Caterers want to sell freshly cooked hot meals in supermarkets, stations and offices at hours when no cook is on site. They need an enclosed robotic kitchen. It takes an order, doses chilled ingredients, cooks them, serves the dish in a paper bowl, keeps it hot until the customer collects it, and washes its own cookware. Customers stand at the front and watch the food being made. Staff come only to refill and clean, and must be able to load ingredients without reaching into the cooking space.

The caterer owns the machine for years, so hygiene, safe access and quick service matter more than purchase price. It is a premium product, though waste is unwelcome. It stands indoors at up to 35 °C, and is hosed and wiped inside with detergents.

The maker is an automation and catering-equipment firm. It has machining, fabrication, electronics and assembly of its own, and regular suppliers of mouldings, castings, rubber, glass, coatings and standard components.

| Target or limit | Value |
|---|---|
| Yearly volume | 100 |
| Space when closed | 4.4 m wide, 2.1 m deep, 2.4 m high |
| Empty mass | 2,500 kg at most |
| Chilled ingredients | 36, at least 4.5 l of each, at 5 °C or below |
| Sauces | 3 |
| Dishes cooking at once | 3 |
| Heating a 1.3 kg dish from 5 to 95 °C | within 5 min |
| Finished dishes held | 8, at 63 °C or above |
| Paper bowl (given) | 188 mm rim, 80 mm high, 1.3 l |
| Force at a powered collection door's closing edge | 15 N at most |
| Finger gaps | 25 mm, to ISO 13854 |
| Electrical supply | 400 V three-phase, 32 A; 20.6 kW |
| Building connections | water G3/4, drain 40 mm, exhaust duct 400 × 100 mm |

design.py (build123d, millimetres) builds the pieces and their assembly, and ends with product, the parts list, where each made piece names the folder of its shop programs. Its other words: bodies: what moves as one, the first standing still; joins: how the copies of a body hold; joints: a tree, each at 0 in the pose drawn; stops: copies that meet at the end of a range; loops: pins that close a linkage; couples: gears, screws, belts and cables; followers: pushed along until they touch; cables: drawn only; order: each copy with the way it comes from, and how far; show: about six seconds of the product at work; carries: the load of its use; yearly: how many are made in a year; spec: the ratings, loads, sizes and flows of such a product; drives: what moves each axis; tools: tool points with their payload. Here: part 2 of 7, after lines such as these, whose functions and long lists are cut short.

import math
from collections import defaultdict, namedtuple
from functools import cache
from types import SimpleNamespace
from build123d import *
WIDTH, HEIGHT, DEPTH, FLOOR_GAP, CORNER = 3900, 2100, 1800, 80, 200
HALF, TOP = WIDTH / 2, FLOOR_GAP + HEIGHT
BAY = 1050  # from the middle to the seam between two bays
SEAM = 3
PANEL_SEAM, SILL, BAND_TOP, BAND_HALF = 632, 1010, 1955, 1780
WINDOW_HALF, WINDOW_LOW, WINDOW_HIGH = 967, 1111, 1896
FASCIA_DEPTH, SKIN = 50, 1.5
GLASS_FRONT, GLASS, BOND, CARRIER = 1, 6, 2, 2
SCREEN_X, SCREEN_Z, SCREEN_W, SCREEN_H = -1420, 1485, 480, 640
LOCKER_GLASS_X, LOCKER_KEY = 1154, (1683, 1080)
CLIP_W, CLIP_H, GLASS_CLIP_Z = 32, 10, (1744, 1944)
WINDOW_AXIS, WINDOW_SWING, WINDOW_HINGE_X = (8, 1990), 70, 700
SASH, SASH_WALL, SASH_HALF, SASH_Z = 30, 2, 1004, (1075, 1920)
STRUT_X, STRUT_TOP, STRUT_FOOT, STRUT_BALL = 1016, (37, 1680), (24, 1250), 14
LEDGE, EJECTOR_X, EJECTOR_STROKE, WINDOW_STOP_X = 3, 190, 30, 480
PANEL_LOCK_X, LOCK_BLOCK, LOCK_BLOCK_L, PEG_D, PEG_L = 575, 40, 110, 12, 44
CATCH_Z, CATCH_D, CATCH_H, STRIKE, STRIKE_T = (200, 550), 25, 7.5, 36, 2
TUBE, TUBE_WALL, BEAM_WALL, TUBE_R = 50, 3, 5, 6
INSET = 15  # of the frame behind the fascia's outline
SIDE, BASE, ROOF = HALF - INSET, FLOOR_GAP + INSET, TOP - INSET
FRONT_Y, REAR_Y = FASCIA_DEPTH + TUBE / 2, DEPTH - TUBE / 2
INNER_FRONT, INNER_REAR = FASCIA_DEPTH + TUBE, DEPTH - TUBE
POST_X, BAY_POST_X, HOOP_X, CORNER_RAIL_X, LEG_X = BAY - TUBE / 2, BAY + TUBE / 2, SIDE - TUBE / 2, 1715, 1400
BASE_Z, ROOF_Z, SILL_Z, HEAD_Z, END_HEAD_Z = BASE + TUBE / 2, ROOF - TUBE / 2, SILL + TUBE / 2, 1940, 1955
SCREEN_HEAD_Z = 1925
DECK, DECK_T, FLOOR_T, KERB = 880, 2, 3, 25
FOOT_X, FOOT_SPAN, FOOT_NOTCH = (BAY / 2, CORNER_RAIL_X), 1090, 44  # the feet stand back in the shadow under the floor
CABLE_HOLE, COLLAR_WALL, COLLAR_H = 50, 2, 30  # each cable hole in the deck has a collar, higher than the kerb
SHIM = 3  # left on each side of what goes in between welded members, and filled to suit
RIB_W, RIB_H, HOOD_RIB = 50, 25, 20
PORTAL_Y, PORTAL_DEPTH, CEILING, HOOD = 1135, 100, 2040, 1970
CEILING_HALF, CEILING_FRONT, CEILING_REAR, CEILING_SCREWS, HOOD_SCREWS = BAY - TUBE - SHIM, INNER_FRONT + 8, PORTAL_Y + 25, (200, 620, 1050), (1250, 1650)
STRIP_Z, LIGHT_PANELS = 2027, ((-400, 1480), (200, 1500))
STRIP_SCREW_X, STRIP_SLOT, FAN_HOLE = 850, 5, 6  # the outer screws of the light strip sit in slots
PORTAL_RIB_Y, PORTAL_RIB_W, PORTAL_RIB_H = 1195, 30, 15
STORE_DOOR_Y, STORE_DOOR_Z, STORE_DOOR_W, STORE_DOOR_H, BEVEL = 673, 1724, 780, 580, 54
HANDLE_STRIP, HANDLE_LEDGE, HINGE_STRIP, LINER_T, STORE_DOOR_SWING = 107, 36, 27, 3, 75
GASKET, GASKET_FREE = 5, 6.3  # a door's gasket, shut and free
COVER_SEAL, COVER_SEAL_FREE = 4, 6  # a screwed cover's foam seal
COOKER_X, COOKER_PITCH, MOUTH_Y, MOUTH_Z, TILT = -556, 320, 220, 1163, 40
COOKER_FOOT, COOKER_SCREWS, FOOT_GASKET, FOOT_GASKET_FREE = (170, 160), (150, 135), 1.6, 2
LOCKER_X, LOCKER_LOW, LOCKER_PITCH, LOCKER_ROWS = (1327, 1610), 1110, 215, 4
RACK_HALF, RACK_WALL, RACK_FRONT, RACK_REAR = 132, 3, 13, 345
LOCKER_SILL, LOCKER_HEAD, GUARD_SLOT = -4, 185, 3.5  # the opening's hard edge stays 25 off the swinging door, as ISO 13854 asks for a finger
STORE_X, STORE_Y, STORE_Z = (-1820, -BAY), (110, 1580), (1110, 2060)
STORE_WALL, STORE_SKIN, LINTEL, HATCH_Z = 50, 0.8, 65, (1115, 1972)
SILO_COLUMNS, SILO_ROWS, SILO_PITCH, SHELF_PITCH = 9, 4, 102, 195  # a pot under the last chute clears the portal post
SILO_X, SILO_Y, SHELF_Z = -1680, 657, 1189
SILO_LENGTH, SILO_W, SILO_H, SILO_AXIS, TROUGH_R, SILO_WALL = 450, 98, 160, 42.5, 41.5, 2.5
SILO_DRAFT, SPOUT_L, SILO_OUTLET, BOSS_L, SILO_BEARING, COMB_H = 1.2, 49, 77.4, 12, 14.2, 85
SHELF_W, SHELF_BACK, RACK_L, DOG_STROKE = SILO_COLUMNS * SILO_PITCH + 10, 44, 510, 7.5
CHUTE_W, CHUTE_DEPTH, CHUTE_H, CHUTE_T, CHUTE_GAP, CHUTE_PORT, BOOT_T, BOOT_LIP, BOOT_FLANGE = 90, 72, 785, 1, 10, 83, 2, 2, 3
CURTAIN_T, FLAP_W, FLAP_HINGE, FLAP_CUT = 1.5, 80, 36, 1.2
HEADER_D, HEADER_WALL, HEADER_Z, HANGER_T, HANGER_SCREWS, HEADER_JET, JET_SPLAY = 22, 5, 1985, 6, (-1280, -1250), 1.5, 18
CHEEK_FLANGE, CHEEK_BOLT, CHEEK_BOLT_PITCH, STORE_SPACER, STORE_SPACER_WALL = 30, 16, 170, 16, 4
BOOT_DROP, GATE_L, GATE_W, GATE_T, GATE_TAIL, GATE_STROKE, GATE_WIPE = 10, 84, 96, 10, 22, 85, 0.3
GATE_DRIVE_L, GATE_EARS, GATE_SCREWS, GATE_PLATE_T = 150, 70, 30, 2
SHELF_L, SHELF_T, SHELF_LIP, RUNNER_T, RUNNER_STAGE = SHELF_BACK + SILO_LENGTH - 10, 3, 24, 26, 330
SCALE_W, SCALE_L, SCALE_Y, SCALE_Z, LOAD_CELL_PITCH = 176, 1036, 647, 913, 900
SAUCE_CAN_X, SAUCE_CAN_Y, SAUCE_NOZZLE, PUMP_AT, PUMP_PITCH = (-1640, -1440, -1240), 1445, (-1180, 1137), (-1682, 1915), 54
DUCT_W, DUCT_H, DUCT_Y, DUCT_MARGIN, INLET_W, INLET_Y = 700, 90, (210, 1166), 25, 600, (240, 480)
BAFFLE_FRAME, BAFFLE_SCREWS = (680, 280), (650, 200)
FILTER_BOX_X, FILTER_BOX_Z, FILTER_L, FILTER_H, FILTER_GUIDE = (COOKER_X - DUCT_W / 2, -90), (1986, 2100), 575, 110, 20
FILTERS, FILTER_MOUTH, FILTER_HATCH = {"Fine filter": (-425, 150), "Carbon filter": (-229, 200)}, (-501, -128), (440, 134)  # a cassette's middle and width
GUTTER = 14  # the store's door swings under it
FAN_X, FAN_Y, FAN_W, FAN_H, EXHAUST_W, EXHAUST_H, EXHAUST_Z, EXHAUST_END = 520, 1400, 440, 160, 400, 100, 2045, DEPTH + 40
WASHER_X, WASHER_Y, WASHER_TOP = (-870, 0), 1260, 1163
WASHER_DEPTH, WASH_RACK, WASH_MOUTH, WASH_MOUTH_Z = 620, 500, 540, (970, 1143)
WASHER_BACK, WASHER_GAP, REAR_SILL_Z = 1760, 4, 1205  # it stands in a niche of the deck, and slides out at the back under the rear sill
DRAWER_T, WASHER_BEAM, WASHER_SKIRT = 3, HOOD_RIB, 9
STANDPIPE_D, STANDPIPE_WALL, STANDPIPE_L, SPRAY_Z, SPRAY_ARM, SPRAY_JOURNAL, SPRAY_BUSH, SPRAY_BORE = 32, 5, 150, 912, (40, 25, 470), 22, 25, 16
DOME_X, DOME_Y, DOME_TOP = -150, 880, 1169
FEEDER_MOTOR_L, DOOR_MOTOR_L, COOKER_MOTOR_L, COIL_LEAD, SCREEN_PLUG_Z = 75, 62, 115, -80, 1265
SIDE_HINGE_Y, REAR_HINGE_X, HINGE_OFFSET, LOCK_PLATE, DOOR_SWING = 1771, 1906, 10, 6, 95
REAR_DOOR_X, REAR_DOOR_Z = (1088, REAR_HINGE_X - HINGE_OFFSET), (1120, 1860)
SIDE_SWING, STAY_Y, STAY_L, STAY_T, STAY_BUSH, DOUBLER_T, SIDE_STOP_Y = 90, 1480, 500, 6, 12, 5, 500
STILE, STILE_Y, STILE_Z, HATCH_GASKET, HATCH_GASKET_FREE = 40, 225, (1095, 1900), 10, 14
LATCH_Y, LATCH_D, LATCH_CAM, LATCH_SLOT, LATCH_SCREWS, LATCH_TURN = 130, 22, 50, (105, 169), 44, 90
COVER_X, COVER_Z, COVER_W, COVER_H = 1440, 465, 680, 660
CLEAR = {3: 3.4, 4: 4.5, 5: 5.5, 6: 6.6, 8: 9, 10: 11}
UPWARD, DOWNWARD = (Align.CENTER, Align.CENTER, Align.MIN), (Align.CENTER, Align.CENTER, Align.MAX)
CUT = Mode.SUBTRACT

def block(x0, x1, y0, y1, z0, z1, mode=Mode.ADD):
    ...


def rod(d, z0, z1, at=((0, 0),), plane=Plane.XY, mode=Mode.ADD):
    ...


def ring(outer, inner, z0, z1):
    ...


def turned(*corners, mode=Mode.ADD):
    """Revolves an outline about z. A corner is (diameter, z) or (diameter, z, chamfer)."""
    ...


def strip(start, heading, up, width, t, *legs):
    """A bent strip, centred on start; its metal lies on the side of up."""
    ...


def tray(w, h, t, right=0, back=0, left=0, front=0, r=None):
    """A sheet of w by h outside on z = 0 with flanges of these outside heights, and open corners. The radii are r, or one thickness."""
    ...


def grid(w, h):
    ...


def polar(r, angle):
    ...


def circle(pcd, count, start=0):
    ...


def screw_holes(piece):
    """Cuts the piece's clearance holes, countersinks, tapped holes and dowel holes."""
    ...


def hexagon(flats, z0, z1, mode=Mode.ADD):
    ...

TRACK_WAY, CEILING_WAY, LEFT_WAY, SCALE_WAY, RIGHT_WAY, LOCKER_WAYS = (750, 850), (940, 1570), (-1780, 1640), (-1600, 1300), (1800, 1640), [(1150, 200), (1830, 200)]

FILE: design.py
def cove_seal(reach):
    """A cove seal round three sides of the washer, on the deck or on the rear liner; it is open toward y."""
    length = WASHER_X[1] - WASHER_X[0]
    with BuildPart() as seal:
        block(-length / 2 - WASHER_SKIRT, length / 2 + WASHER_SKIRT, -WASHER_SKIRT, reach, 0, KERB)
        chamfer(seal.edges().group_by(Axis.Z)[-1].sort_by(Axis.Y)[:-1], WASHER_SKIRT - 2)
        block(-length / 2, length / 2, 0, reach, 0, KERB, CUT)
    return seal.part


def make_washer_skirt():
    """One frame that seals the washer's niche, along the deck and up the rear liner."""
    reach, high = INNER_REAR - 2 - WASHER_Y + WASHER_DEPTH / 2, WASHER_TOP - DECK
    lying, standing = cove_seal(reach - 3), cove_seal(high - KERB + DECK_T)
    with BuildPart() as skirt:
        add(lying)
        add(Plane((0, reach, high), (-1, 0, 0), (0, -1, 0)) * standing)
    return skirt.part


# ---------------------------------------------------------------- Front

END_X = BAY + SEAM / 2


def end_face(level):
    """An end bay's face from the sill's seam to its rounded corner at level, about the seam's end."""
    start = math.copysign(SEAM / 2, level)
    with BuildSketch(Plane.XZ, mode=Mode.PRIVATE) as face:
        with Locations(((END_X - HALF) / 2, (start + level) / 2)):
            Rectangle(HALF - END_X, abs(level - start))
        fillet(face.vertices().sort_by_distance((0, level, 0))[0], CORNER)
    return face.sketch


def make_upper_fascia():
    with BuildPart() as fascia:
        extrude(end_face(TOP - SILL), SKIN / 2, both=True)
        block(-HALF, BAND_HALF - HALF, -SKIN, SKIN, 0, BAND_TOP - SILL, CUT)
    return fascia.part


def make_lower_fascia():
    with BuildPart() as fascia:
        extrude(end_face(FLOOR_GAP - SILL), SKIN / 2, both=True)
    return fascia.part


def make_fascia_rim(level):
    up = math.copysign(1, level)
    with BuildPart() as rim:
        strip((0, 0, up * SEAM / 2), (0, 0, up), (-1, 0, 0), FASCIA_DEPTH - SKIN, SKIN, abs(level) - SEAM / 2 - CORNER, (90, CORNER - SKIN), HALF - END_X - CORNER)
    return rim.part


# Lower and upper edge of the three folded panels of the middle bay
CENTRE_PANELS = {"Lower panel": (FLOOR_GAP, PANEL_SEAM - SEAM / 2), "Upper panel": (PANEL_SEAM + SEAM / 2, SILL - SEAM / 2), "Top fascia": (BAND_TOP, TOP)}


def make_centre_panel(name):
    low, high = CENTRE_PANELS[name]
    with BuildPart() as panel:
        tray(2 * BAY - SEAM, high - low, SKIN, *[FASCIA_DEPTH - 1] * 4, r=2 * SKIN)
        for x in (-WINDOW_HINGE_X, WINDOW_HINGE_X) * (name == "Top fascia"):
            block(x - 22, x + 22, 0, high - low, 7, FASCIA_DEPTH, CUT)  # the window's hinges swing through here
    return panel.part


def make_catch_stud():
    with BuildPart() as stud:
        turned((0, -10), (6, -10), (6, 0), (8, 0), (8, 3.5), (7, 4.5), (7, 6.5), (8, 7.5), (8, 8.5), (5, 12), (0, 12))
    return stud.part


def make_catch_socket():
    """Its sunk head lies flush in the tube; its two tongues spring out behind the wall, and grip the stud's neck."""
    barb, root, end = TUBE_WALL + 0.2, 13.5, 16
    with BuildPart() as tongues:
        turned((8.1, barb), (12.8, barb), (11.9, root), (8.1, root), (8.1, 7.5), (7.1, 6.5), (7.1, 4.5), (8.1, 3.5))
        block(-7, 7, -2.5, 2.5, 0, end, Mode.INTERSECT)
    with BuildPart() as socket:
        turned((8.1, 0), (13.9, 0), (11.9, 1), (11.9, end, 1), (8.1, end))
        block(-7, 7, -3, 3, barb - 0.7, root, CUT)
        add(tongues.part)
    return socket.part


def make_catch_magnet():
    with BuildPart() as magnet:
        turned((0, -CATCH_H - 10), (6, -CATCH_H - 10), (6, -CATCH_H), (CATCH_D, -CATCH_H), (CATCH_D, 0, 0.5), (0, 0))
    return magnet.part


def make_strike_plate():
    with BuildPart() as plate:
        with BuildSketch():
            RectangleRounded(STRIKE, STRIKE, 3)
        extrude(amount=STRIKE_T)
    return plate.part


def make_weld_bush(length):
    with BuildPart() as bush:
        turned((0, 0), (26, 0), (26, 1.5), (12, 1.5), (12, length), (6, length), (6, length - 16), (0, length - 16))
    return bush.part


def upright(x0, x1, z0, z1, t, mode=Mode.ADD):
    block(x0, x1, 0, t, z0, z1, mode)


def opening(x, z, w, h, r, t):
    with BuildSketch(Plane.XZ, mode=Mode.PRIVATE) as outline, Locations((x, z)):
        RectangleRounded(w, h, r)
    extrude(outline.sketch, -t, mode=CUT)


def locker_openings(t):
    for x in LOCKER_X:
        for row in range(LOCKER_ROWS):
            opening(x, LOCKER_LOW + row * LOCKER_PITCH + (LOCKER_SILL + LOCKER_HEAD) / 2, 2 * RACK_HALF, LOCKER_HEAD - LOCKER_SILL, GLASS, t)


def screen_opening(t):
    opening(SCREEN_X, SCREEN_Z, SCREEN_W + 4, SCREEN_H + 4, 14, t)


def make_window_layer(t, clear=True, low=SILL + LEDGE):
    """The middle pane, or with an opening its tape or its black carrier."""
    with BuildPart() as layer:
        upright(SEAM / 2 - BAY, BAY - SEAM / 2, low, BAND_TOP - SEAM / 2, t)
        if not clear:
            upright(-WINDOW_HALF, WINDOW_HALF, WINDOW_LOW, WINDOW_HIGH, t, CUT)
    return layer.part


def make_glass_ledge():
    """Bears the pane's weight"""
    with BuildPart() as ledge:
        Box(LEDGE, GLASS + BOND, 2 * BAY - SEAM)
    return ledge.part


SASHES = {"Sash rail": 2 * SASH_HALF, "Sash stile": SASH_Z[1] - SASH_Z[0] - SASH}
# Width, height and length of the light tubes that are welded to sheets
BOX_TUBES = {
    "Lock block": (LOCK_BLOCK, LOCK_BLOCK, LOCK_BLOCK_L),
    "Spray arm": SPRAY_ARM,
    "Door stile": (STILE, STILE, STILE_Z[1] - STILE_Z[0]),
    "Roof rib": (RIB_W, RIB_H, INNER_REAR - INNER_FRONT - 2 * SHIM),
    "Ceiling beam": (RIB_W, RIB_H, 2 * CEILING_HALF - 10),
    "Ceiling joist": (RIB_H, RIB_H, CEILING_REAR - CEILING_FRONT - RIB_H),
    "Stiffener": (HOOD_RIB, HOOD_RIB, REAR_Y - PORTAL_Y - 6),
    "Portal rib": (PORTAL_RIB_H, PORTAL_RIB_W, 2 * CEILING_HALF - 8),
}
HINGE_SEAT, HINGE_FOOT = HEAD_Z + TUBE / 2 - WINDOW_AXIS[1], SASH_Z[1] + SASH / 2 - WINDOW_AXIS[1]


def make_sash(name):
    with BuildPart() as tube:
        with BuildSketch():
            RectangleRounded(SASH, SASH, 2 * SASH_WALL)
            RectangleRounded(SASH - 2 * SASH_WALL, SASH - 2 * SASH_WALL, SASH_WALL, mode=CUT)
        extrude(amount=SASHES[name])
        screw_holes(name)
    return tube.part


def make_box_tube(name):
    w, h, length = BOX_TUBES[name]
    with BuildPart() as tube:
        with BuildSketch():
            RectangleRounded(w, h, 2 * SASH_WALL)
            RectangleRounded(w - 2 * SASH_WALL, h - 2 * SASH_WALL, SASH_WALL, mode=CUT)
        extrude(amount=length / 2, both=True)
        screw_holes(name)
    return tube.part


def make_window_hinge_base():
    """Stands on the head rail, and holds the pin, along x, close behind the top fascia."""
    with BuildPart() as base:
        block(-45, 45, 48, 86, HINGE_SEAT, HINGE_SEAT + 5)
        for side in (-1, 1):
            block(side * 20.1, side * 28, 48, 62, HINGE_SEAT, 8)
            block(side * 20.1, side * 28, -5, 62, -8, 8)
        rod(6, -28, 28, plane=Plane.YZ)
        screw_holes("Window hinge base")
    return base.part


def make_window_hinge_neck():
    """The gooseneck, which reaches round the fascia's lower edge to the sash."""
    back = WINDOW_SWING + 8
    with BuildPart() as neck:
        with BuildSketch(Plane.XZ.rotated((back, 0, 0))), Locations((0, -43)):
            Rectangle(40, 8)
        revolve(axis=-Axis.X, revolution_arc=back - 10)
        with Locations(Rot(back, 0, 0)):
            block(-20, 20, -4, 4, -46, 0)
        rod(10, -20, 20, plane=Plane.YZ)
        rod(6.1, -20, 20, plane=Plane.YZ, mode=CUT)
        block(-20, 20, 9, 22, HINGE_FOOT, -40)
        block(-45, 45, 7, 30, HINGE_FOOT, HINGE_FOOT + 5)
        screw_holes("Window hinge neck")
    return neck.part


def strut_length(angle):
    axis = Vector(WINDOW_AXIS)
    return (axis + (Vector(STRUT_TOP) - axis).rotate(Axis.Z, -angle) - Vector(STRUT_FOOT)).length


STRUT_SHUT = strut_length(0)
STRUT_TRAVEL, STRUT_GLAND = strut_length(WINDOW_SWING) - STRUT_SHUT, 355


def ball_socket(z):
    with Locations((0, 0, z)):
        Sphere(5.05, mode=CUT)
    rod(8, 0, 9, [(0, z)], Plane.YZ, CUT)


def make_strut_cylinder():
    with BuildPart() as cylinder:
        turned((0, -8), (16, -8), (16, 18), (22, 18), (22, STRUT_GLAND + 10), (10.1, STRUT_GLAND + 10), (10.1, STRUT_GLAND), (19.1, STRUT_GLAND), (19.1, 25), (0, 25))
        ball_socket(0)
    return cylinder.part


def make_strut_rod():
    piston = STRUT_GLAND - STRUT_TRAVEL
    with BuildPart() as plunger:
        turned((0, piston - 12), (19, piston - 12), (19, piston), (10, piston), (10, STRUT_SHUT - 18), (16, STRUT_SHUT - 18), (16, STRUT_SHUT + 8), (0, STRUT_SHUT + 8))
        ball_socket(STRUT_SHUT)
    return plunger.part


def make_strut_stud():
    with BuildPart() as stud:
        rod(8, -9, 0)
        hexagon(13, 0, 3)
        rod(7, 3, STRUT_BALL)
        with Locations((0, 0, STRUT_BALL)):
            Sphere(5)
    return stud.part


def make_strut_lug():
    with BuildPart() as lug:
        block(0, 37, -25, 25, 0, STRUT_X - SASH_HALF)
        screw_holes("Strut lug")
    return lug.part


def make_guard_lock():
    """Its face lies on z = 0, and it is screwed down along y."""
    with BuildPart() as lock:
        block(-55, 55, -15, 15, -33, 0)
        screw_holes("Guard lock")
    return lock.part


def make_lock_plate():
    with BuildPart() as plate:
        Box(100, 22, LOCK_PLATE, align=UPWARD)
        screw_holes("Lock plate")
    return plate.part


def make_ejector_case():
    """Its sprung pin throws the unlocked window out by a finger's width, along z"""
    with BuildPart() as case:
        block(-28, 28, -15, 15, -80, -9)
        turned((0, -20 - EJECTOR_STROKE - 5), (16.1, -20 - EJECTOR_STROKE - 5), (16.1, -20), (12.1, -20), (12.1, 0), (0, 0), mode=CUT)
        screw_holes("Ejector case")
    return case.part


def make_ejector_pin():
    with BuildPart() as pin:
        turned((0, -20 - EJECTOR_STROKE - 5), (16, -20 - EJECTOR_STROKE - 5), (16, -20 - EJECTOR_STROKE), (12, -20 - EJECTOR_STROKE), (12, 0, 2), (0, 0))
    return pin.part


def make_stop_box():
    with BuildPart() as box:
        Box(100, 42, 30, align=UPWARD)
        turned((0, 30), (22, 30), (22, 38), (40, 38), (40, 48, 4), (0, 48))
        screw_holes("Stop box")
    return box.part


def make_panel_peg():
    with BuildPart() as peg:
        rod(PEG_D, 0, PEG_L)
    return peg.part


def make_screen_layer(t):
    """The pane round the screen, or its carrier; both come out to the front, past the fascia."""
    with BuildPart() as layer:
        upright(SEAM / 2 - BAND_HALF, -END_X, SILL, BAND_TOP - SEAM / 2, t)
        screen_opening(t)
    return layer.part


def make_locker_layer(name, t, start=END_X, lap=-SEAM / 2):
    with BuildPart() as layer:
        upright(start, BAND_HALF + lap, SILL, BAND_TOP + lap, t)
        locker_openings(t)
        rod(16.5, -t, 0, [LOCKER_KEY], Plane.XZ, CUT)
        screw_holes(name)
    return layer.part


def make_glass_clip():
    with BuildPart() as clip:
        with BuildSketch():
            RectangleRounded(CLIP_W, CLIP_H, 2)
        extrude(amount=SKIN)
        screw_holes("Glass clip")
    return clip.part


def make_glass_strip():
    with BuildPart() as pane:
        upright(END_X, LOCKER_GLASS_X - SEAM, SILL, BAND_TOP - SEAM / 2, GLASS)
    return pane.part


def make_touchscreen():
    with BuildPart() as screen:
        with BuildSketch():
            RectangleRounded(SCREEN_W, SCREEN_H, 12)
        extrude(amount=FASCIA_DEPTH - 3 - GLASS_FRONT)
        screw_holes("Touchscreen")
    return screen.part


def make_screen_bracket():
    with BuildPart() as bracket:
        upright(-140, 140, SILL, SCREEN_HEAD_Z + TUBE / 2, 3)
        rod(60, -3, 0, [(0, SCREEN_PLUG_Z)], Plane.XZ, CUT)
        screw_holes("Screen bracket")
    return bracket.part


# ---------------------------------------------------------------- Sides, roof and back

SHELL_DEPTH, SHELL_Y, SHELL_R = DEPTH - FASCIA_DEPTH, (DEPTH + FASCIA_DEPTH) / 2, CORNER - INSET
LOCK_AT, BEACON_AT, FITTING_HOLE, KEY_NECK = (940, 1050), (1700, 1940), 32.5, 24
SIDE_RIB_Y, SIDE_RIB_Z, SIDE_SCREW_PITCH = 700, 1940, 515
REAR_FITTINGS, DRAIN_AT, DRAIN_NECK = ((1835, 1000), (1835, 560), (1835, 300)), (870, 210), 50
SIDE_PULL, RIB_Y, RIB_Z, RIB_DEPTH = (170, 1400), (STILE_Y + STILE / 2, 1735), (1205, 1765), SIDE + STORE_X[0] - HATCH_GASKET - STORE_WALL


def make_side_panel():
    """The right side is one plain face, with no seam. It is wider than a sheet, so this is butt-welded to the lower side and ground flush before the coat."""
    with BuildPart() as panel:
        block(0, SKIN, FASCIA_DEPTH, DEPTH, SILL - SEAM / 2, TOP - CORNER - SEAM)
        rod(FITTING_HOLE, 0, SKIN, [BEACON_AT], Plane.YZ, CUT)
        rod(16.5, 0, SKIN, [LOCK_AT], Plane.YZ, CUT)
        screw_holes("Right side panel")
    return panel.part


def make_side_rib():
    """Stiffens the side panel's upper edge, behind its row of screws"""
    with BuildPart() as rib:
        tray(2 * SIDE_SCREW_PITCH + 120, 50, SKIN, back=20, front=20)
        screw_holes("Side rib")
    return rib.part


def make_side_door():
    with BuildPart() as door:
        block(0, SKIN, FASCIA_DEPTH + 4, SIDE_HINGE_Y - HINGE_OFFSET, SILL + SEAM / 2, TOP - CORNER - SEAM)
        fillet(door.edges().filter_by(Axis.X), 6)
        rod(FITTING_HOLE, 0, SKIN, [SIDE_PULL], Plane.YZ, CUT)
        for z in RIB_Z:
            block(0, SKIN, *LATCH_SLOT, z - LATCH_D / 2 - 1, z + LATCH_D / 2 + 1, CUT)
        screw_holes("Side door")
    return door.part


def make_door_rib():
    with BuildPart() as rib:
        tray(RIB_DEPTH, RIB_Y[1] - RIB_Y[0], SKIN, right=30, left=30)
    return rib.part


def make_hinge_doubler():
    """Forks round a rib's end, and takes the screws of a hinge's leaf"""
    with BuildPart() as doubler:
        block(0, DOUBLER_T, RIB_Y[1] - 180, INNER_REAR - 1, -30, 60)
        fillet(doubler.edges().filter_by(Axis.X), 6)
        block(0, DOUBLER_T, RIB_Y[0], RIB_Y[1] + 0.5, 0, 30.5, CUT)
        screw_holes("Hinge doubler")
    return doubler.part


def make_latch_doubler():
    """Carries a latch from the stile"""
    with BuildPart() as doubler:
        block(0, DOUBLER_T, LATCH_SLOT[0], STILE_Y - STILE / 2, -45, 45)
        block(0, DOUBLER_T, *LATCH_SLOT, -LATCH_D / 2 - 1, LATCH_D / 2 + 1, CUT)
        screw_holes("Latch doubler")
    return doubler.part


def make_lock_doubler():
    """Forks round the stile's foot, and takes the screws of the lock's plate"""
    with BuildPart() as doubler:
        block(0, DOUBLER_T, -LOCK_BLOCK_L / 2, LOCK_BLOCK_L / 2, SILL + TUBE + 3, STILE_Z[0] + 50)
        block(0, DOUBLER_T, -STILE / 2, STILE / 2, *STILE_Z, CUT)
        screw_holes("Lock doubler")
    return doubler.part


def make_latch_case():
    """Its flange lies on z = 0, and x runs along the door to its hinges"""
    with BuildPart() as case:
        with BuildSketch(), Locations((sum(LATCH_SLOT) / 2 - LATCH_Y, 0)):
            RectangleRounded(LATCH_SLOT[1] - LATCH_SLOT[0] + 8, LATCH_SCREWS + 14, 6)
        extrude(amount=2)
        rod(LATCH_D, -44, 0)
        rod(10.1, -44, 2, mode=CUT)
        with BuildSketch(Plane.XY.offset(-26.05)):  # the spindle's lug turns a quarter in here
            Circle(9)
            with Locations((-8, 8)):
                Rectangle(20, 20, mode=Mode.INTERSECT)
            Circle(5.05)
        extrude(amount=6.1, mode=CUT)
        screw_holes("Latch case")
    return case.part


def make_latch_cam():
    """A key turns it behind the hoop, and it then draws the door in by 6. The draw isn't drawn"""
    grip = -SKIN - TUBE
    with BuildPart() as cam:
        rod(10, grip, 2)
        block(-8, 0, -2, 2, -26, -20)
        with BuildSketch(Plane.XY.offset(grip)), Locations((5 - LATCH_CAM / 2, 0)):
            RectangleRounded(LATCH_CAM + 10, 20, 6)
        extrude(amount=-4)
        hexagon(6, -4, 2, CUT)
    return cam.part


SIDE_HINGE = Vector(-SIDE - SKIN - 8, SIDE_HINGE_Y)
STAY_PIVOT, TRACK_Z, TRACK_Y = Vector(-HOOP_X, STAY_Y, SILL + TUBE), SILL + TUBE + STAY_T + 2, 1165


def make_door_stay():
    with BuildPart() as stay:
        with BuildSketch():
            SlotCenterPoint((0, -STAY_L / 2), (0, 0), 25)
        extrude(amount=STAY_T)
        rod(STAY_BUSH + 0.5, 0, STAY_T, mode=CUT)
        screw_holes("Door stay")
    return stay.part


def make_stay_bush():
    with BuildPart() as bush:
        turned((CLEAR[6], 0), (STAY_BUSH, 0, 0.3), (STAY_BUSH, STAY_T + 0.5), (20, STAY_T + 0.5), (20, 10, 0.5), (CLEAR[6], 10))
    return bush.part


def make_stay_track():
    """The stay's bush is hooked in through the keyhole, and meets the slot's other end when the door stands open."""
    pivot = SIDE_HINGE + (STAY_PIVOT - SIDE_HINGE).rotate(Axis.Z, SIDE_SWING)
    end = pivot.Y - math.sqrt(STAY_L ** 2 - (pivot.X - STAY_PIVOT.X) ** 2) - 0.25 - TRACK_Y
    x, keyhole = TUBE / 2 - RIB_DEPTH / 2, STAY_Y - STAY_L - 25 - TRACK_Y
    with BuildPart() as track:
        tray(RIB_DEPTH, 480, 3, right=RIB_Z[0] - TRACK_Z)
        with BuildSketch():
            SlotCenterPoint((x, (keyhole + end) / 2), (x, end), STAY_BUSH + 0.5)
        extrude(amount=3, mode=CUT)
        rod(22, 0, 3, [(x, keyhole)], mode=CUT)
    return track.part


REAR_DOOR_W, REAR_DOOR_H = (b - a for a, b in (REAR_DOOR_X, REAR_DOOR_Z))
REAR_PULL = (90 - REAR_DOOR_W / 2, 0)


def make_rear_door():
    with BuildPart() as door:
        tray(REAR_DOOR_W, REAR_DOOR_H, SKIN, back=15, left=15, front=15)
        rod(FITTING_HOLE, 0, SKIN, [REAR_PULL], mode=CUT)
        screw_holes("Rear door")
    return door.part


def make_pull_doubler():
    """Leads a tug on the rear door's pull straight to the lock's plate"""
    with BuildPart() as doubler:
        block(15 - REAR_DOOR_W / 2, REAR_PULL[0] + 35, -LOCK_BLOCK_L / 2, LOCK_BLOCK_L / 2, -DOUBLER_T, 0)
        fillet(doubler.edges().filter_by(Axis.Z), 3)
        rod(FITTING_HOLE, -DOUBLER_T, 0, [REAR_PULL], mode=CUT)
        screw_holes("Pull doubler")
    return doubler.part


def make_lower_side():
    with BuildPart() as panel:
        strip((SKIN, 0, -SEAM / 2), (0, 0, -1), (-1, 0, 0), SHELL_DEPTH, SKIN, SILL - SEAM / 2 - FLOOR_GAP - CORNER, (90, SHELL_R), 60)
        for y in (-FOOT_SPAN / 2, FOOT_SPAN / 2):  # notches for the feet
            block(-HALF, FOOT_X[1] - SIDE + FOOT_NOTCH / 2, y - FOOT_NOTCH / 2, y + FOOT_NOTCH / 2, -SILL, BASE + 1 - SILL, CUT)
        screw_holes("Lower side")
    return panel.part


def make_roof_corner():
    with BuildPart() as panel:
        strip((SEAM / 2, 0, SKIN), (1, 0, 0), (0, 0, -1), SHELL_DEPTH, SKIN, HALF - CORNER - END_X, (90, SHELL_R))
        screw_holes("Roof corner")
    return panel.part


def make_roof_panel():
    with BuildPart() as panel:
        tray(BAY - SEAM, SHELL_DEPTH, SKIN)
        screw_holes("Roof panel")
    return panel.part


def vents(x, z, columns, rows):
    with BuildSketch(Plane.XZ, mode=Mode.PRIVATE) as slots:
        with Locations((x, z)), GridLocations(170, 16, columns, rows):
            Rectangle(150, 8)
    extrude(slots.sketch, SKIN, both=True, mode=CUT)


def make_rear_panel(name):
    """The left one covers the washer, and has the opening for the filters; the right one lets fresh air in, and exhaust and drain out."""
    with BuildPart() as panel:
        block((SEAM - BAY) / 2, (BAY - SEAM) / 2, -SKIN / 2, SKIN / 2, BASE, ROOF)
        if name == "Exhaust panel":
            with Locations((FAN_X - BAY / 2, 0, EXHAUST_Z)):
                Box(EXHAUST_W + 4, 2 * SKIN, EXHAUST_H + 4, mode=CUT)
            for x in (-340, 340):
                vents(x, EXHAUST_Z, 1, 8)
            rod(DRAIN_NECK + 0.5, -SKIN, SKIN, [(DRAIN_AT[0] - BAY / 2, DRAIN_AT[1])], Plane.XZ, CUT)
        else:
            with Locations((FILTER_FACE.position.X + BAY / 2, 0, FILTER_FACE.position.Z)):
                Box(FILTER_HATCH[0] + 16, 2 * SKIN, FILTER_HATCH[1] + 8, mode=CUT)
        vents(0, 300, 4, 4)
        screw_holes(name)
    return panel.part


def make_filter_cover():
    with BuildPart() as cover:
        with BuildSketch():
            RectangleRounded(FILTER_HATCH[0] + 60, FILTER_HATCH[1] + 30, 6)
        extrude(amount=SKIN)
        screw_holes("Filter cover")
    return cover.part

def make_rear_end_panel(name):
    with BuildPart() as panel:
        block(END_X, SIDE, -SKIN / 2, SKIN / 2, BASE, ROOF)
        fillet(panel.edges().filter_by(Axis.Y).group_by(Axis.X)[-1], SHELL_R)
        with Locations((COVER_X, 0, COVER_Z)):
            Box(COVER_W - 40, 2 * SKIN, COVER_H - 24, mode=CUT)
        if name.startswith("Right"):
            block(BAY + TUBE, REAR_DOOR_X[1] - 8, -SKIN, SKIN, REAR_DOOR_Z[0] + 12, REAR_DOOR_Z[1] - 12, CUT)
            vents(COVER_X, EXHAUST_Z, 3, 8)  # fresh air
        rod(FITTING_HOLE, -SKIN, SKIN, REAR_FITTINGS if name.startswith("Right") else REAR_FITTINGS[:2], Plane.XZ, CUT)
        screw_holes(name)
    return panel.part


def make_service_cover():
    with BuildPart() as cover:
        Box(COVER_W, SKIN, COVER_H)
        fillet(cover.edges().filter_by(Axis.Y), 6)
        vents(0, -145, 2, 20)
        screw_holes("Service cover")
    return cover.part


def make_main_switch():
    """Sits outside the back; the mains come in through the gland below, and go on through its neck."""
    with BuildPart() as switch:
        block(-45, 45, -70, 70, 0, 60)
        fillet(switch.edges().filter_by(Axis.Z), 8)
        rod(56, 60, 66)
        block(-6, 6, -28, 28, 66, 84)
        rod(38, 70, 100, [(30, 0)], Plane.ZX)
        ring(32, 22, -14, 0)
        screw_holes("Main switch")
    return switch.part


def make_fitting(*head, bore=0, thread=32, neck=14):
    """A fitting for a panel: its head's outline above z = 0, and its threaded neck below."""
    with BuildPart() as fitting:
        turned((bore, -neck), (thread, -neck), (thread, 0), *head, (bore, head[-1][1]))
    return fitting.part


def make_door_pull():
    """A flush cup, undercut for a finger"""
    with BuildPart() as pull:
        turned((0, -14), (32, -14), (32, 0), (38, 0), (38, 1.5, 1), (22, 1.5, 0.5), (22, -1), (28, -1), (28, -12), (0, -12))
    return pull.part


def make_camera():
    with BuildPart() as camera:
        turned((0, -14), (32, -14), (32, 0), (96, 0), (96, 70), (0, 70))
        fillet(camera.edges().sort_by(Axis.Z)[-1], 46)
    return camera.part


# ---------------------------------------------------------------- Cell

LINER_Y, LINER_Z = (INNER_FRONT + PORTAL_Y) / 2, (STORE_Z[0] + ROOF - TUBE - 5) / 2
REAR_LINER_Z = (DECK + KERB + HOOD) / 2 - DECK_T
HATCH_W, HATCH_H = STORE_DOOR_W - 120, STORE_DOOR_H - 120
CEILING_Y, JOIST_X, STRIP_LEAD_X = (CEILING_FRONT + CEILING_REAR) / 2, (-160, 240, 660), 150
CEILING_CAMERAS = ((-100, 200), (600, 200))
NOZZLES = [(COOKER_X + k * COOKER_PITCH, 165) for k in (-1, 0, 1)]
DUCT_NOZZLES = [Vector(FILTER_BOX_X[0] + SKIN, y, z) for y, z in ((560, 2085), (1450, 2060))]
ON_LEFT_WALL = Plane((0, 0, 0), (0, 1, 0), (1, 0, 0)).location


def make_cell_liner():
    with BuildPart() as liner:
        tray(PORTAL_Y - INNER_FRONT - 2 * SHIM, 2 * (LINER_Z - STORE_Z[0]), LINER_T, right=36, left=36)
        with Locations((STORE_DOOR_Y - LINER_Y, STORE_DOOR_Z - LINER_Z)):
            Box(HATCH_W, HATCH_H, 10, mode=CUT)
        screw_holes("Cell liner")
    return liner.part


def make_side_liner():
    with BuildPart() as liner:
        block(0, SKIN, PORTAL_Y + PORTAL_DEPTH - 24, DEPTH - 55, DECK + 2, HOOD - 2)
        screw_holes("Side liner")
    return liner.part


def make_rear_liner():
    with BuildPart() as liner:
        tray(2 * (BAY - TUBE - SKIN), HOOD - DECK - KERB, 2, left=30)
        block(WASHER_X[0] - WASHER_GAP, WASHER_X[1] + WASHER_GAP, -HEIGHT, WASHER_TOP + WASHER_GAP - REAR_LINER_Z, 0, 2, CUT)
        screw_holes("Rear liner")
    return liner.part


def make_ceiling():
    """A beam along its front edge and three joists stiffen it, and its rear edge lies on the hood. Fresh air passes over the beam, and down the window."""
    with BuildPart() as ceiling:
        tray(2 * CEILING_HALF, CEILING_REAR - CEILING_FRONT, 2, right=ROOF - 8 - CEILING, left=ROOF - 8 - CEILING)
        for side in (-1, 1):
            block(side * (CEILING_HALF - 4), side * BAY, PORTAL_Y - CEILING_Y, DEPTH, 0, HEIGHT, CUT)
        with Locations((COOKER_X, sum(INLET_Y) / 2 - CEILING_Y)):
            Box(BAFFLE_FRAME[0] + 4, BAFFLE_FRAME[1] + 4, 6, mode=CUT)  # the baffle seats on the duct through here
        rod(FITTING_HOLE, 0, 2, [(x, y - CEILING_Y) for x, y in CEILING_CAMERAS], mode=CUT)
        rod(16.5, 0, 2, [(x, y - CEILING_Y) for x, y in NOZZLES], mode=CUT)
        screw_holes("Ceiling")
    return ceiling.part


HOOD_Y = (PORTAL_Y + REAR_Y) / 2


def make_hood():
    """Its front is folded to a channel, which carries the ceiling; its rear edge lies on the frame."""
    depth, high, inner = REAR_Y - PORTAL_Y, CEILING - HOOD - 4, CEILING_HALF - 4
    with BuildPart() as hood:
        tray(2 * CEILING_HALF, depth, 2, right=ROOF - 8 - HOOD, left=ROOF - 8 - HOOD, front=high)
        strip((0, -depth / 2, high), (0, 0, 1), (0, 1, 0), 2 * inner, 2, (90, 2), CEILING_REAR - PORTAL_Y - 4)
        for side in (-1, 1):
            block(side * inner, side * BAY, INNER_REAR - SHIM - HOOD_Y, DEPTH, 0, HEIGHT, CUT)
        x, y = CEILING_WAY
        rod(CABLE_HOLE, 0, 2, [(x, y - HOOD_Y)], mode=CUT)
        rod(16, 0, 2, [(x, y - HOOD_Y) for x, y in LIGHT_PANELS], mode=CUT)
        with BuildSketch(Plane.YZ), Locations(*[(y - HOOD_Y, ROOF_Z - HOOD) for y in HOOD_SCREWS]):
            SlotCenterToCenter(2 * SHIM, 6, rotation=90)
        extrude(amount=BAY, both=True, mode=CUT)
        screw_holes("Hood")
        with BuildSketch(Plane.XZ.offset(depth / 2)), Locations(*[(k * STRIP_SCREW_X, STRIP_Z - HOOD) for k in (-1, 1)]):
            SlotCenterToCenter(STRIP_SLOT, CLEAR[5] + 0.1)
        extrude(amount=-2, mode=CUT)
    return hood.part


def make_light(name, w, h):
    with BuildPart() as light:
        block(-w / 2, w / 2, -h / 2, h / 2, -14, 0)
        chamfer(light.edges().group_by(Axis.Z)[0], 3)
        screw_holes(name)
    return light.part


# The flat pieces of duct and filter box lie in the product's frame, the trays about their own middle. They are seam-welded into one, grease-tight.
DUCT_Z, FILTER_Y = CEILING + 2, DUCT_Y[1] + SKIN
FILTER_FACE = Plane((sum(FILTER_MOUTH) / 2, FILTER_Y + FILTER_L, sum(FILTER_BOX_Z) / 2), (1, 0, 0), (0, 1, 0)).location


def make_duct():
    with BuildPart() as duct:
        tray(DUCT_W, DUCT_Y[1] - DUCT_Y[0], SKIN, right=DUCT_H - SKIN, left=DUCT_H - SKIN)
        screw_holes("Duct")
    return duct.part


def make_duct_floor():
    half = DUCT_W / 2 + DUCT_MARGIN
    with BuildPart() as floor:
        block(COOKER_X - half, COOKER_X + half, DUCT_Y[0] - DUCT_MARGIN, DUCT_Y[1], DUCT_Z, DUCT_Z + SKIN)
        block(COOKER_X - INLET_W / 2, COOKER_X + INLET_W / 2, *INLET_Y, DUCT_Z, DUCT_Z + SKIN, CUT)
        screw_holes("Duct floor")
    return floor.part


def make_duct_end():
    with BuildPart() as end:
        block(COOKER_X - DUCT_W / 2, COOKER_X + DUCT_W / 2, DUCT_Y[0] - SKIN, DUCT_Y[0], DUCT_Z + SKIN, DUCT_Z + DUCT_H)
    return end.part


def make_filter_wall():
    """Stands between duct and filter box, and lets the fumes in to the left of the cassettes."""
    with BuildPart() as wall:
        block(*FILTER_BOX_X, DUCT_Y[1], FILTER_Y, FILTER_BOX_Z[0], DUCT_Z + DUCT_H)
        block(FILTER_BOX_X[0] + 8, FILTER_MOUTH[0] - 8, DUCT_Y[1], FILTER_Y, DUCT_Z + SKIN, FILTER_BOX_Z[1] - SKIN, CUT)
    return wall.part


def make_filter_box():
    w, (low, high) = FILTER_BOX_X[1] - FILTER_BOX_X[0], FILTER_BOX_Z
    with BuildPart() as box:
        tray(w, FILTER_L - 2, SKIN, right=high - low - SKIN, left=high - low - SKIN)
        with Locations((w / 2, FAN_Y - FILTER_Y - FILTER_L / 2 + 1, EXHAUST_Z - low)):
            Box(10, EXHAUST_W - 10, EXHAUST_H - 10, mode=CUT)
        screw_holes("Filter box")
    return box.part


def make_filter_lid():
    with BuildPart() as lid:
        block(*FILTER_BOX_X, FILTER_Y, FILTER_Y + FILTER_L - 2, FILTER_BOX_Z[1] - SKIN, FILTER_BOX_Z[1])
    return lid.part


def make_filter_guide():
    with BuildPart() as guide:
        tray(FILTER_GUIDE, FILTER_L - 20, SKIN, right=10, left=10)
    return guide.part


def make_filter_rim():
    """The box's rear wall, which stands on the hood."""
    back, (low, high) = FILTER_Y + FILTER_L, FILTER_BOX_Z
    with BuildPart() as rim:
        block(*FILTER_BOX_X, back - 2, back, HOOD + 2, high + 12)
        block(*FILTER_MOUTH, back - 2, back, low + SKIN, high - SKIN, CUT)
        screw_holes("Filter rim")
    return rim.part


def make_filter(name, pleats):
    w = FILTERS[name][1]
    with BuildPart() as cassette:
        Box(w, FILTER_L, FILTER_H, align=UPWARD)
        with Locations((0, 0, FILTER_H / 2)), GridLocations(0, (FILTER_L - 40) / pleats, 1, pleats):
            Box(w + 2, (FILTER_L - 40) / pleats - 14, FILTER_H - 30, mode=CUT)
        block(-40, 40, FILTER_L / 2 - 20, FILTER_L / 2, 40, 65, CUT)  # grip
        block(-40, 40, FILTER_L / 2 - 20, FILTER_L / 2 - 3, 25, 65, CUT)
    return cassette.part


def make_grease_baffle():
    """Its blades stand at 45 degrees in the duct, and drain into the gutter that hangs below the ceiling."""
    half = INLET_W / 2 - 2
    with BuildPart() as baffle:
        Box(*BAFFLE_FRAME, 2, align=DOWNWARD)
        with BuildSketch(Plane.YZ):
            Polygon((-118, 0), (110, 0), (111 - DUCT_H, DUCT_H - 1), (-118, DUCT_H - 1), align=None)
            Polygon((50, -GUTTER), (112, -GUTTER), (112, 0), (50, 0), align=None)
        extrude(amount=half, both=True)
        with BuildSketch(Plane.YZ):
            Polygon((-117, -2), (51, -2), (51, 1 - GUTTER), (111, 1 - GUTTER), (111, -2), (84, -2), (84 - DUCT_H, DUCT_H - 2), (-117, DUCT_H - 2), align=None)
        extrude(amount=half - 1, both=True, mode=CUT)
        with Locations((0, 45, DUCT_H / 2)), GridLocations(58, 0, 10, 1):
            Box(36, 150, DUCT_H - 20, mode=CUT)
        screw_holes("Grease baffle")
    return baffle.part


def make_baffle_gasket():
    with BuildPart() as gasket:
        with BuildSketch():
            Rectangle(*BAFFLE_FRAME)
            Rectangle(INLET_W, INLET_Y[1] - INLET_Y[0], mode=CUT)
        extrude(amount=-FOOT_GASKET_FREE)
        rod(CLEAR[5], -FOOT_GASKET_FREE, 0, grid(*BAFFLE_SCREWS), mode=CUT)
    return gasket.part


def make_filter_hatch():
    with BuildPart() as hatch:
        tray(*FILTER_HATCH, 2, back=15, front=15)
        screw_holes("Filter hatch")
    return hatch.part


def make_filter_seal():
    """Seals the rim, and the ends of both cassettes"""
    with BuildPart() as seal:
        Box(*FILTER_HATCH, COVER_SEAL_FREE, align=UPWARD)
        screw_holes("Filter seal")
    return seal.part


def make_extractor_fan():
    """A flat box on the hood; its inlet on the left enters the fan duct, and its outlet the exhaust duct."""
    half, z = FAN_W / 2, EXHAUST_Z - HOOD - 2
    with BuildPart() as fan:
        Box(FAN_W + 50, FAN_W + 30, 3, align=UPWARD)
        Box(FAN_W, FAN_W, FAN_H, align=UPWARD)
        block(2 - half, half - 2, 2 - half, half - 2, 3, FAN_H - 2, CUT)
        rod(250, 3, 100)  # wheel and motor, without the scroll
        for wall, mode in ((1.1, Mode.ADD), (5, CUT)):
            with Locations(*[Rot(0, 0, turn) * Pos(0, half + 14, z) for turn in (0, 90)]):
                Box(EXHAUST_W - 2 * wall, 32, EXHAUST_H - 2 * wall, mode=mode)
        screw_holes("Extractor fan")
    return fan.part


def make_flat_duct(length):
    with BuildPart() as duct:
        with BuildSketch():
            Rectangle(EXHAUST_W, EXHAUST_H)
            Rectangle(EXHAUST_W - 2, EXHAUST_H - 2, mode=CUT)
        extrude(amount=length)
    return duct.part


def make_camera_post():
    with BuildPart() as post:
        strip((0, -50, 0), (0, 1, 0), (0, 0, 1), 80, 3, 84, (90, 3), DOME_TOP - 70 - DECK - 12, (90, 3), 64)
        rod(FITTING_HOLE, 10, 300, mode=CUT)
        screw_holes("Camera post")
    return post.part


def make_store_door_plate():
    """A lip under the handle carries the door's lower bevel on to its front edge."""
    front, half = -STORE_DOOR_W / 2 - HANDLE_STRIP, STORE_DOOR_H / 2 + 2
    with BuildPart() as plate:
        block(front, STORE_DOOR_W / 2 + HINGE_STRIP, -half, half, 0, 3)
        strip((front + (HANDLE_STRIP - SEAM) / 2, -half), (0, -1), (0, 0, 1), HANDLE_STRIP - SEAM, 3, 3, (135, 3), HANDLE_LEDGE)
        screw_holes("Store door plate")
    return plate.part


def make_store_door_pan():
    """Its face lies on z = 0, and its four bevels rise to the door plate."""
    w, h = STORE_DOOR_W - 2 * BEVEL - 4, STORE_DOOR_H - 2 * BEVEL - 4
    slope = (BEVEL - SKIN * (2 - math.sqrt(0.5))) * math.sqrt(2)
    with BuildPart() as pan:
        Box(w, h, SKIN, align=UPWARD)
        for turn, reach, length in ((0, w / 2, h), (90, h / 2, w), (180, w / 2, h), (270, h / 2, w)):
            strip(polar(reach, turn), polar(1, turn), (0, 0, 1), length, SKIN, (45, SKIN))
            with BuildSketch(Rot(0, 0, turn) * Pos(reach, 0, 2 * SKIN) * Rot(0, -45, 0) * Pos(0, 0, -2 * SKIN)):
                flare = length / 2 + slope * math.sqrt(0.5)
                Polygon((0, -length / 2), (slope, -flare), (slope, flare), (0, length / 2), align=None)
            extrude(amount=SKIN)
    return pan.part


def make_store_door_foam():
    with BuildPart() as foam:
        Box(HATCH_W, HATCH_H, BEVEL - SKIN, align=UPWARD)
    return foam.part


def make_gasket(w, h, band=20, free=GASKET_FREE):
    """A hollow rubber frame of these outside sizes, drawn solid and as high as it is when free"""
    with BuildPart() as gasket:
        Box(w, h, free, align=DOWNWARD)
        Box(w - 2 * band, h - 2 * band, free, align=DOWNWARD, mode=CUT)
    return gasket.part


def make_store_door_handle():
    with BuildPart() as handle:
        block(-28, 28, -70, 50, 0, 5)
        block(-28, 28, -10, 50, 5, 30)
        block(-10, 60, -8, 14, 30, 44)
        with BuildLine(Plane.XY.offset(20)) as loop:
            FilletPolyline((-20, 50), (-20, 325), (20, 325), (20, 50), radius=16)
        with BuildSketch(Plane((-20, 50, 20), z_dir=(0, 1, 0))):
            Circle(5)
        sweep(path=loop.wire())
        screw_holes("Store door handle")
    return handle.part


def make_hinge_base(name, step, swing):
    """The fixed half of a door's hinge, about the pin along y, for a door that stands step proud; its heel stops the door."""
    top = -3 - step
    with BuildPart() as base:
        block(-8, 24, -45, 45, top - 5, top)
        block(-7, 7, -30, 30, top, 0)
        rod(14, -30, 30, plane=Plane.ZX)
        block(-8, 8, -15.1, 15.1, -11, 8, CUT)
        rod(6, -16, 16, plane=Plane.ZX)
        block(9, 15, -15, 15, top, 16)
        with Locations(Rot(0, swing, 0)):
            block(-17, -10, -15, 15, 2, 14)
        screw_holes(name)
    return base.part


def make_hinge_leaf(name):
    with BuildPart() as leaf:
        block(-35, -10, -15, 15, -8, -3)
        block(-18, 0, -15, 15, -4, 2)
        rod(14, -15, 15, plane=Plane.ZX)
        rod(6.1, -15, 15, plane=Plane.ZX, mode=CUT)
        screw_holes(name)
    return leaf.part


# ---------------------------------------------------------------- Cold store and silos

STORE_W, STORE_L, STORE_H = (b - a for a, b in (STORE_X, STORE_Y, STORE_Z))
STORE_MID = Vector(*[(a + b) / 2 for a, b in (STORE_X, STORE_Y, STORE_Z)])
SILO_PLACES = [(k - (SILO_COLUMNS - 1) / 2) * SILO_PITCH for k in range(SILO_COLUMNS)]
CHUTE_X = STORE_X[1] - STORE_WALL - CHUTE_GAP - CHUTE_DEPTH / 2
CHEEK_Y, STORE_WAY = SILO_Y + SHELF_W / 2 + RUNNER_T + 3, (-1770, 1312)
RACK_BOLT_Y = (2 * SILO_Y - CHEEK_Y + CHEEK_BOLT, CHEEK_Y - CHEEK_BOLT)
STORE_WALLS = {"floor": (STORE_W, STORE_L), "roof": (STORE_W, STORE_L), "end": (STORE_W - STORE_WALL, STORE_H - 2 * STORE_WALL),
               "wall": (STORE_L, STORE_H - 2 * STORE_WALL), "hatch": (STORE_L, HATCH_Z[1] - HATCH_Z[0]), "lintel": (STORE_L - 2 * STORE_WALL, LINTEL)}


def make_store_layer(wall, t):
    """A skin or the foam core of one of the store's walls."""
    with BuildPart() as layer:
        with BuildSketch():
            Rectangle(*STORE_WALLS[wall])
            if wall == "floor":
                with Locations(*[(CHUTE_X - STORE_MID.X, SILO_Y + y - STORE_MID.Y) for y in SILO_PLACES]):
                    RectangleRounded(CHUTE_DEPTH + 2 * BOOT_T + 1.6, CHUTE_W + 2 * BOOT_T + 1.6, BOOT_T, mode=CUT)
                with Locations((SAUCE_NOZZLE[0] - STORE_MID.X, SAUCE_NOZZLE[1] - STORE_MID.Y)):
                    Circle(15, mode=CUT)
                with Locations((STORE_WAY[0] - STORE_MID.X, STORE_WAY[1] - STORE_MID.Y)):
                    Circle(CABLE_HOLE / 2, mode=CUT)
            if wall == "wall":
                with Locations((STORE_DOOR_Y - STORE_MID.Y, STORE_DOOR_Z - STORE_MID.Z)):
                    Rectangle(HATCH_W, HATCH_H, mode=CUT)
        extrude(amount=t)
        screw_holes(f"Store {wall} {'skin' if t == STORE_SKIN else 'core'}")
    return layer.part


def make_store_spacer():
    """Stands in the foam between the skins, and carries a rack bolt's clamping force and the rack's weight."""
    with BuildPart() as spacer:
        ring(STORE_SPACER, STORE_SPACER - 2 * STORE_SPACER_WALL, 0, STORE_WALL - 2 * STORE_SKIN)
    return spacer.part


def make_wall_sleeve():
    with BuildPart() as sleeve:  # without the membrane that closes round the pipes
        turned((42, 0), (CABLE_HOLE - 0.2, 0), (CABLE_HOLE - 0.2, STORE_WALL), (60, STORE_WALL), (60, STORE_WALL + 3), (42, STORE_WALL + 3))
    return sleeve.part


def boot_body(wall):
    """The room in a chute's boot, or with its wall the outside. The chute stands on a ledge that its own wall hides."""
    with BuildPart() as body:
        for z, play in ((-BOOT_DROP if wall else BOOT_T, 0.4), (STORE_WALL + BOOT_FLANGE, 1.4)):
            with BuildSketch(Plane.XY.offset(z)):
                RectangleRounded(CHUTE_DEPTH + 2 * wall + play, CHUTE_W + 2 * wall + play, wall + 0.5)
        loft()
        if not wall:
            with BuildSketch(Plane.XY.offset(BOOT_T)):
                RectangleRounded(CHUTE_DEPTH - 2 * CHUTE_T, CHUTE_W - 2 * CHUTE_T, 1)
            extrude(amount=-BOOT_T - BOOT_DROP)
    return body.part


def make_outlet_boot():
    """Lines the floor's hole and seats a chute; it is open at the chute's full bore, and its lower lip seals on the gate. It lifts out for washing."""
    outside, room = boot_body(BOOT_T), boot_body(0)
    with BuildPart() as boot:
        add(outside)
        with BuildSketch(Plane.XY.offset(STORE_WALL)):
            RectangleRounded(CHUTE_DEPTH + 2 * (BOOT_T + BOOT_LIP + 1), CHUTE_W + 2 * (BOOT_T + BOOT_LIP + 1), 6)
        extrude(amount=BOOT_FLANGE)
        add(room, mode=CUT)
    return boot.part


# Gate and drive lie about the middle of their chute, with z = 0 on the store's underside.
GATE_TOP, GATE_END = GATE_WIPE - BOOT_DROP, -GATE_L / 2 - GATE_TAIL
GATE_YOKE = GATE_END - 9
GATE_DRIVE_X = GATE_YOKE - GATE_STROKE - GATE_DRIVE_L / 2
GATE_RODS = [(y, -15) for y in (-18, 0, 18)]


def make_outlet_gate():
    """Shuts a chute between doses. It opens before an auger turns, and stays open until the scale is steady."""
    with BuildPart() as gate:
        block(GATE_END, GATE_L / 2, -GATE_W / 2, GATE_W / 2, GATE_TOP - GATE_T, GATE_TOP)
        fillet(gate.edges().filter_by(Axis.Z), 6)
        screw_holes("Outlet gate")
    return gate.part


def make_gate_drive():
    back, front = GATE_DRIVE_X - GATE_DRIVE_L / 2, GATE_DRIVE_X + GATE_DRIVE_L / 2
    with BuildPart() as case:
        block(back, front, -28, 28, -28, -GATE_PLATE_T)
        block(back, front, -GATE_EARS / 2 - 8, GATE_EARS / 2 + 8, -GATE_PLATE_T - 4, -GATE_PLATE_T)
        rod(8.1, back + 20, front, GATE_RODS, Plane.YZ, CUT)
        rod(12.1, back + 20, front - 34, GATE_RODS[1:2], Plane.YZ, CUT)
        screw_holes("Gate drive")
    return case.part


def make_gate_yoke():
    """The drive's thrust rod and two guide rods, with the tongue that carries the gate."""
    with BuildPart() as yoke:
        rod(8, GATE_YOKE - GATE_STROKE - 40, GATE_YOKE, GATE_RODS, Plane.YZ)
        rod(12, GATE_YOKE - GATE_STROKE - 40, GATE_YOKE - GATE_STROKE - 34, GATE_RODS[1:2], Plane.YZ)
        block(GATE_YOKE, GATE_END - 1, -26, 26, -24, GATE_TOP + 6)
        block(GATE_YOKE, GATE_END + GATE_TAIL - 2, -26, 26, GATE_TOP, GATE_TOP + 6)
        screw_holes("Gate yoke")
    return yoke.part


def make_gate_plate():
    """Spot-welded under the floor's skin before the core goes on, it carries the nine drives."""
    with BuildPart() as plate:
        Box(GATE_DRIVE_L, 2 * SILO_PLACES[-1] + GATE_EARS + 14, GATE_PLATE_T, align=DOWNWARD)
        screw_holes("Gate plate")
    return plate.part


def make_load_cell():
    """A bending beam with a pad under one end and over the other."""
    top = SCALE_Z - 3 - DECK
    with BuildPart() as cell:
        block(-15, 15, -65, 65, 4, top - 4)
        block(-15, 15, -65, -40, 0, 4)
        block(-15, 15, 40, 65, top - 4, top)
        rod(17, -15, 15, [(y, top / 2) for y in (-7, 7)], Plane.YZ, CUT)
        screw_holes("Load cell")
    return cell.part


def make_scale_tray():
    with BuildPart() as pan:
        tray(SCALE_W, SCALE_L, 3, right=-18, left=-18)
        screw_holes("Scale tray")
    return pan.part


CHUTE_PORTS = [(0, SHELF_Z + SHELF_T + SILO_AXIS + row * SHELF_PITCH - STORE_Z[0] - BOOT_T - CHUTE_H / 2) for row in range(SILO_ROWS)]
HEADER_L = SHELF_W + 2 * (RUNNER_T - HANGER_T)
PUMP_SCREWS = grid(80, 120)


def make_chute():
    """Nothing stands into its fall. With the drawers pulled out it lifts from its boot, and leaves by the store's door."""
    with BuildPart() as chute:
        tray(CHUTE_W, CHUTE_H, CHUTE_T, right=CHUTE_DEPTH - CHUTE_T, left=CHUTE_DEPTH - CHUTE_T, r=2)
    return chute.part


def make_chute_front():
    """The four silos' spouts end in its ports, flush with its inner face."""
    with BuildPart() as front:
        block(-CHUTE_W / 2, CHUTE_W / 2, -CHUTE_H / 2, CHUTE_H / 2 + 50, 0, CHUTE_T)
        fillet(front.edges().filter_by(Axis.Z).group_by(Axis.Y)[-1], 12)
        rod(CHUTE_PORT, 0, CHUTE_T, CHUTE_PORTS, mode=CUT)
        with BuildSketch(), Locations((0, CHUTE_H / 2 + 22)):
            SlotOverall(64, 26)  # grip
        extrude(amount=CHUTE_T, mode=CUT)
    return front.part


def make_chute_curtain():
    """Lines the chute's front. A flap hangs over each spout's full bore: the food lifts it, and it falls back flush, which keeps other food and the rinse out."""
    with BuildSketch(mode=Mode.PRIVATE) as slit:
        for width, mode in ((FLAP_W, Mode.ADD), (FLAP_W - 2 * FLAP_CUT, CUT)):
            SlotCenterPoint((0, FLAP_HINGE), (0, 0), width, mode=mode)
        split(bisect_by=Plane.XZ.offset(-FLAP_HINGE))
    with BuildPart() as curtain:
        with BuildSketch():
            Rectangle(CHUTE_W - 2 * CHUTE_T - 0.6, CHUTE_H - 2)
            with Locations(*CHUTE_PORTS):
                add(slit.sketch, mode=CUT)
        extrude(amount=CURTAIN_T)
    return curtain.part


def make_header_hanger():
    with BuildPart() as hanger:
        with BuildSketch():
            SlotCenterPoint(((HANGER_SCREWS[0] - CHUTE_X) / 2, 0), (0, 0), 30)
        extrude(amount=HANGER_T / 2, both=True)
        screw_holes("Header hanger")
    return hanger.part


def make_header_inlet():
    with BuildPart() as inlet:
        rod(10, -5, 0)
        hexagon(14, 0, 18)
        rod(6, -5, 18, mode=CUT)
    return inlet.part


def make_chute_guide():
    """A comb on the store's wall that keeps the chutes upright."""
    with BuildPart() as guide:
        tray(50, SHELF_W, SKIN, right=-40)
        for y in SILO_PLACES:
            block(-25, 25.5 - CHUTE_GAP, y - CHUTE_W / 2 - 0.5, y + CHUTE_W / 2 + 0.5, 0, SKIN, CUT)
    return guide.part


def make_dosing_pump():
    """Three peristaltic heads on one case."""
    with BuildPart() as pump:
        Box(96, 160, 3, align=UPWARD)
        Box(60, 166, 70, align=UPWARD)
        rod(50, 70, 95, [(0, k * PUMP_PITCH) for k in (-1, 0, 1)])
        screw_holes("Dosing pump")
    return pump.part


def make_sauce_nozzle():
    with BuildPart() as nozzle:
        turned((0, -8), (29.8, -8, 2), (29.8, STORE_WALL), (38, STORE_WALL), (38, STORE_WALL + 4), (0, STORE_WALL + 4))
        rod(5, -8, STORE_WALL + 4, circle(14, 3), mode=CUT)
    return nozzle.part


def make_rack_cheek():
    with BuildPart() as cheek:
        tray(RACK_L, STORE_H - 2 * STORE_WALL, 3, back=CHEEK_FLANGE, front=CHEEK_FLANGE)
        with Locations(*[(0, SHELF_Z + 125 + row * SHELF_PITCH - STORE_MID.Z) for row in range(SILO_ROWS)]):
            Box(290, 110, 8, mode=CUT)  # cold air passes
        screw_holes("Rack cheek")
    return cheek.part


def make_runner_end(name, y, lug_x, lug_y):
    """The outer or the inner member of a runner that pulls out along x. Its lug ends the travel."""
    with BuildPart() as member:
        block(-250, 250, y, y + 8, -24, 24)
        with Locations((lug_x, lug_y, 0)):
            Box(16, 4, 16)
        screw_holes(name)
    return member.part


def make_runner_middle():
    with BuildPart() as member:
        block(-250, 250, 8.05, RUNNER_T - 8.05, -24, 24)
        block(224 - RUNNER_STAGE, 240, 8, 12.05, -8.05, 8.05, CUT)
        block(-240, RUNNER_STAGE - 224, RUNNER_T - 12.05, RUNNER_T - 8, -8.05, 8.05, CUT)
    return member.part


SILO_NUBS, SILO_FEET, SILO_RIM = (60, 250), (20, 410), SILO_H - SILO_AXIS


def make_silo_shelf():
    with BuildPart() as shelf:
        tray(SHELF_L, SHELF_W, SHELF_T, left=80, back=50, front=50, right=-SHELF_LIP)
        rod(14, -SHELF_L / 2 - 1, -SHELF_L / 2 + 4, [(y, SHELF_T + SILO_AXIS) for y in SILO_PLACES], Plane.YZ, CUT)
        rod(5, 0, SHELF_T, [(x + SHELF_BACK - SHELF_L / 2, y) for x in SILO_NUBS for y in SILO_PLACES], mode=CUT)
        screw_holes("Silo shelf")
    return shelf.part


def silo_section(wall=0, top=SILO_RIM):
    """The auger fills the whole floor between two near upright walls, so food finds no shoulder to bridge on. With a wall, the room inside."""
    lean = math.acos(TROUGH_R / math.hypot(SILO_W / 2, SILO_RIM)) - math.atan2(SILO_RIM, SILO_W / 2)
    y, z = polar(TROUGH_R - wall, -math.degrees(lean))
    wide = y + (top - z) * math.tan(lean)
    with BuildSketch(Plane.YZ, mode=Mode.PRIVATE) as section:
        with BuildLine():
            ThreePointArc((-y, z), (0, wall - TROUGH_R), (y, z))
            Polyline((y, z), (wide, top), (-wide, top), (-y, z))
        make_face()
    return section.sketch


def make_silo_comb():
    """Stands on the shelf's lip, and keeps each silo upright against its auger's torque."""
    gap = silo_section(-0.5)
    with BuildPart() as comb:
        block(0, 2, -SHELF_W / 2, SHELF_W / 2, SHELF_T - SHELF_LIP, SHELF_T + COMB_H)
        for y in SILO_PLACES:
            extrude(Pos(0, y, SHELF_T + SILO_AXIS) * gap, 2, dir=(1, 0, 0), mode=CUT)
    return comb.part
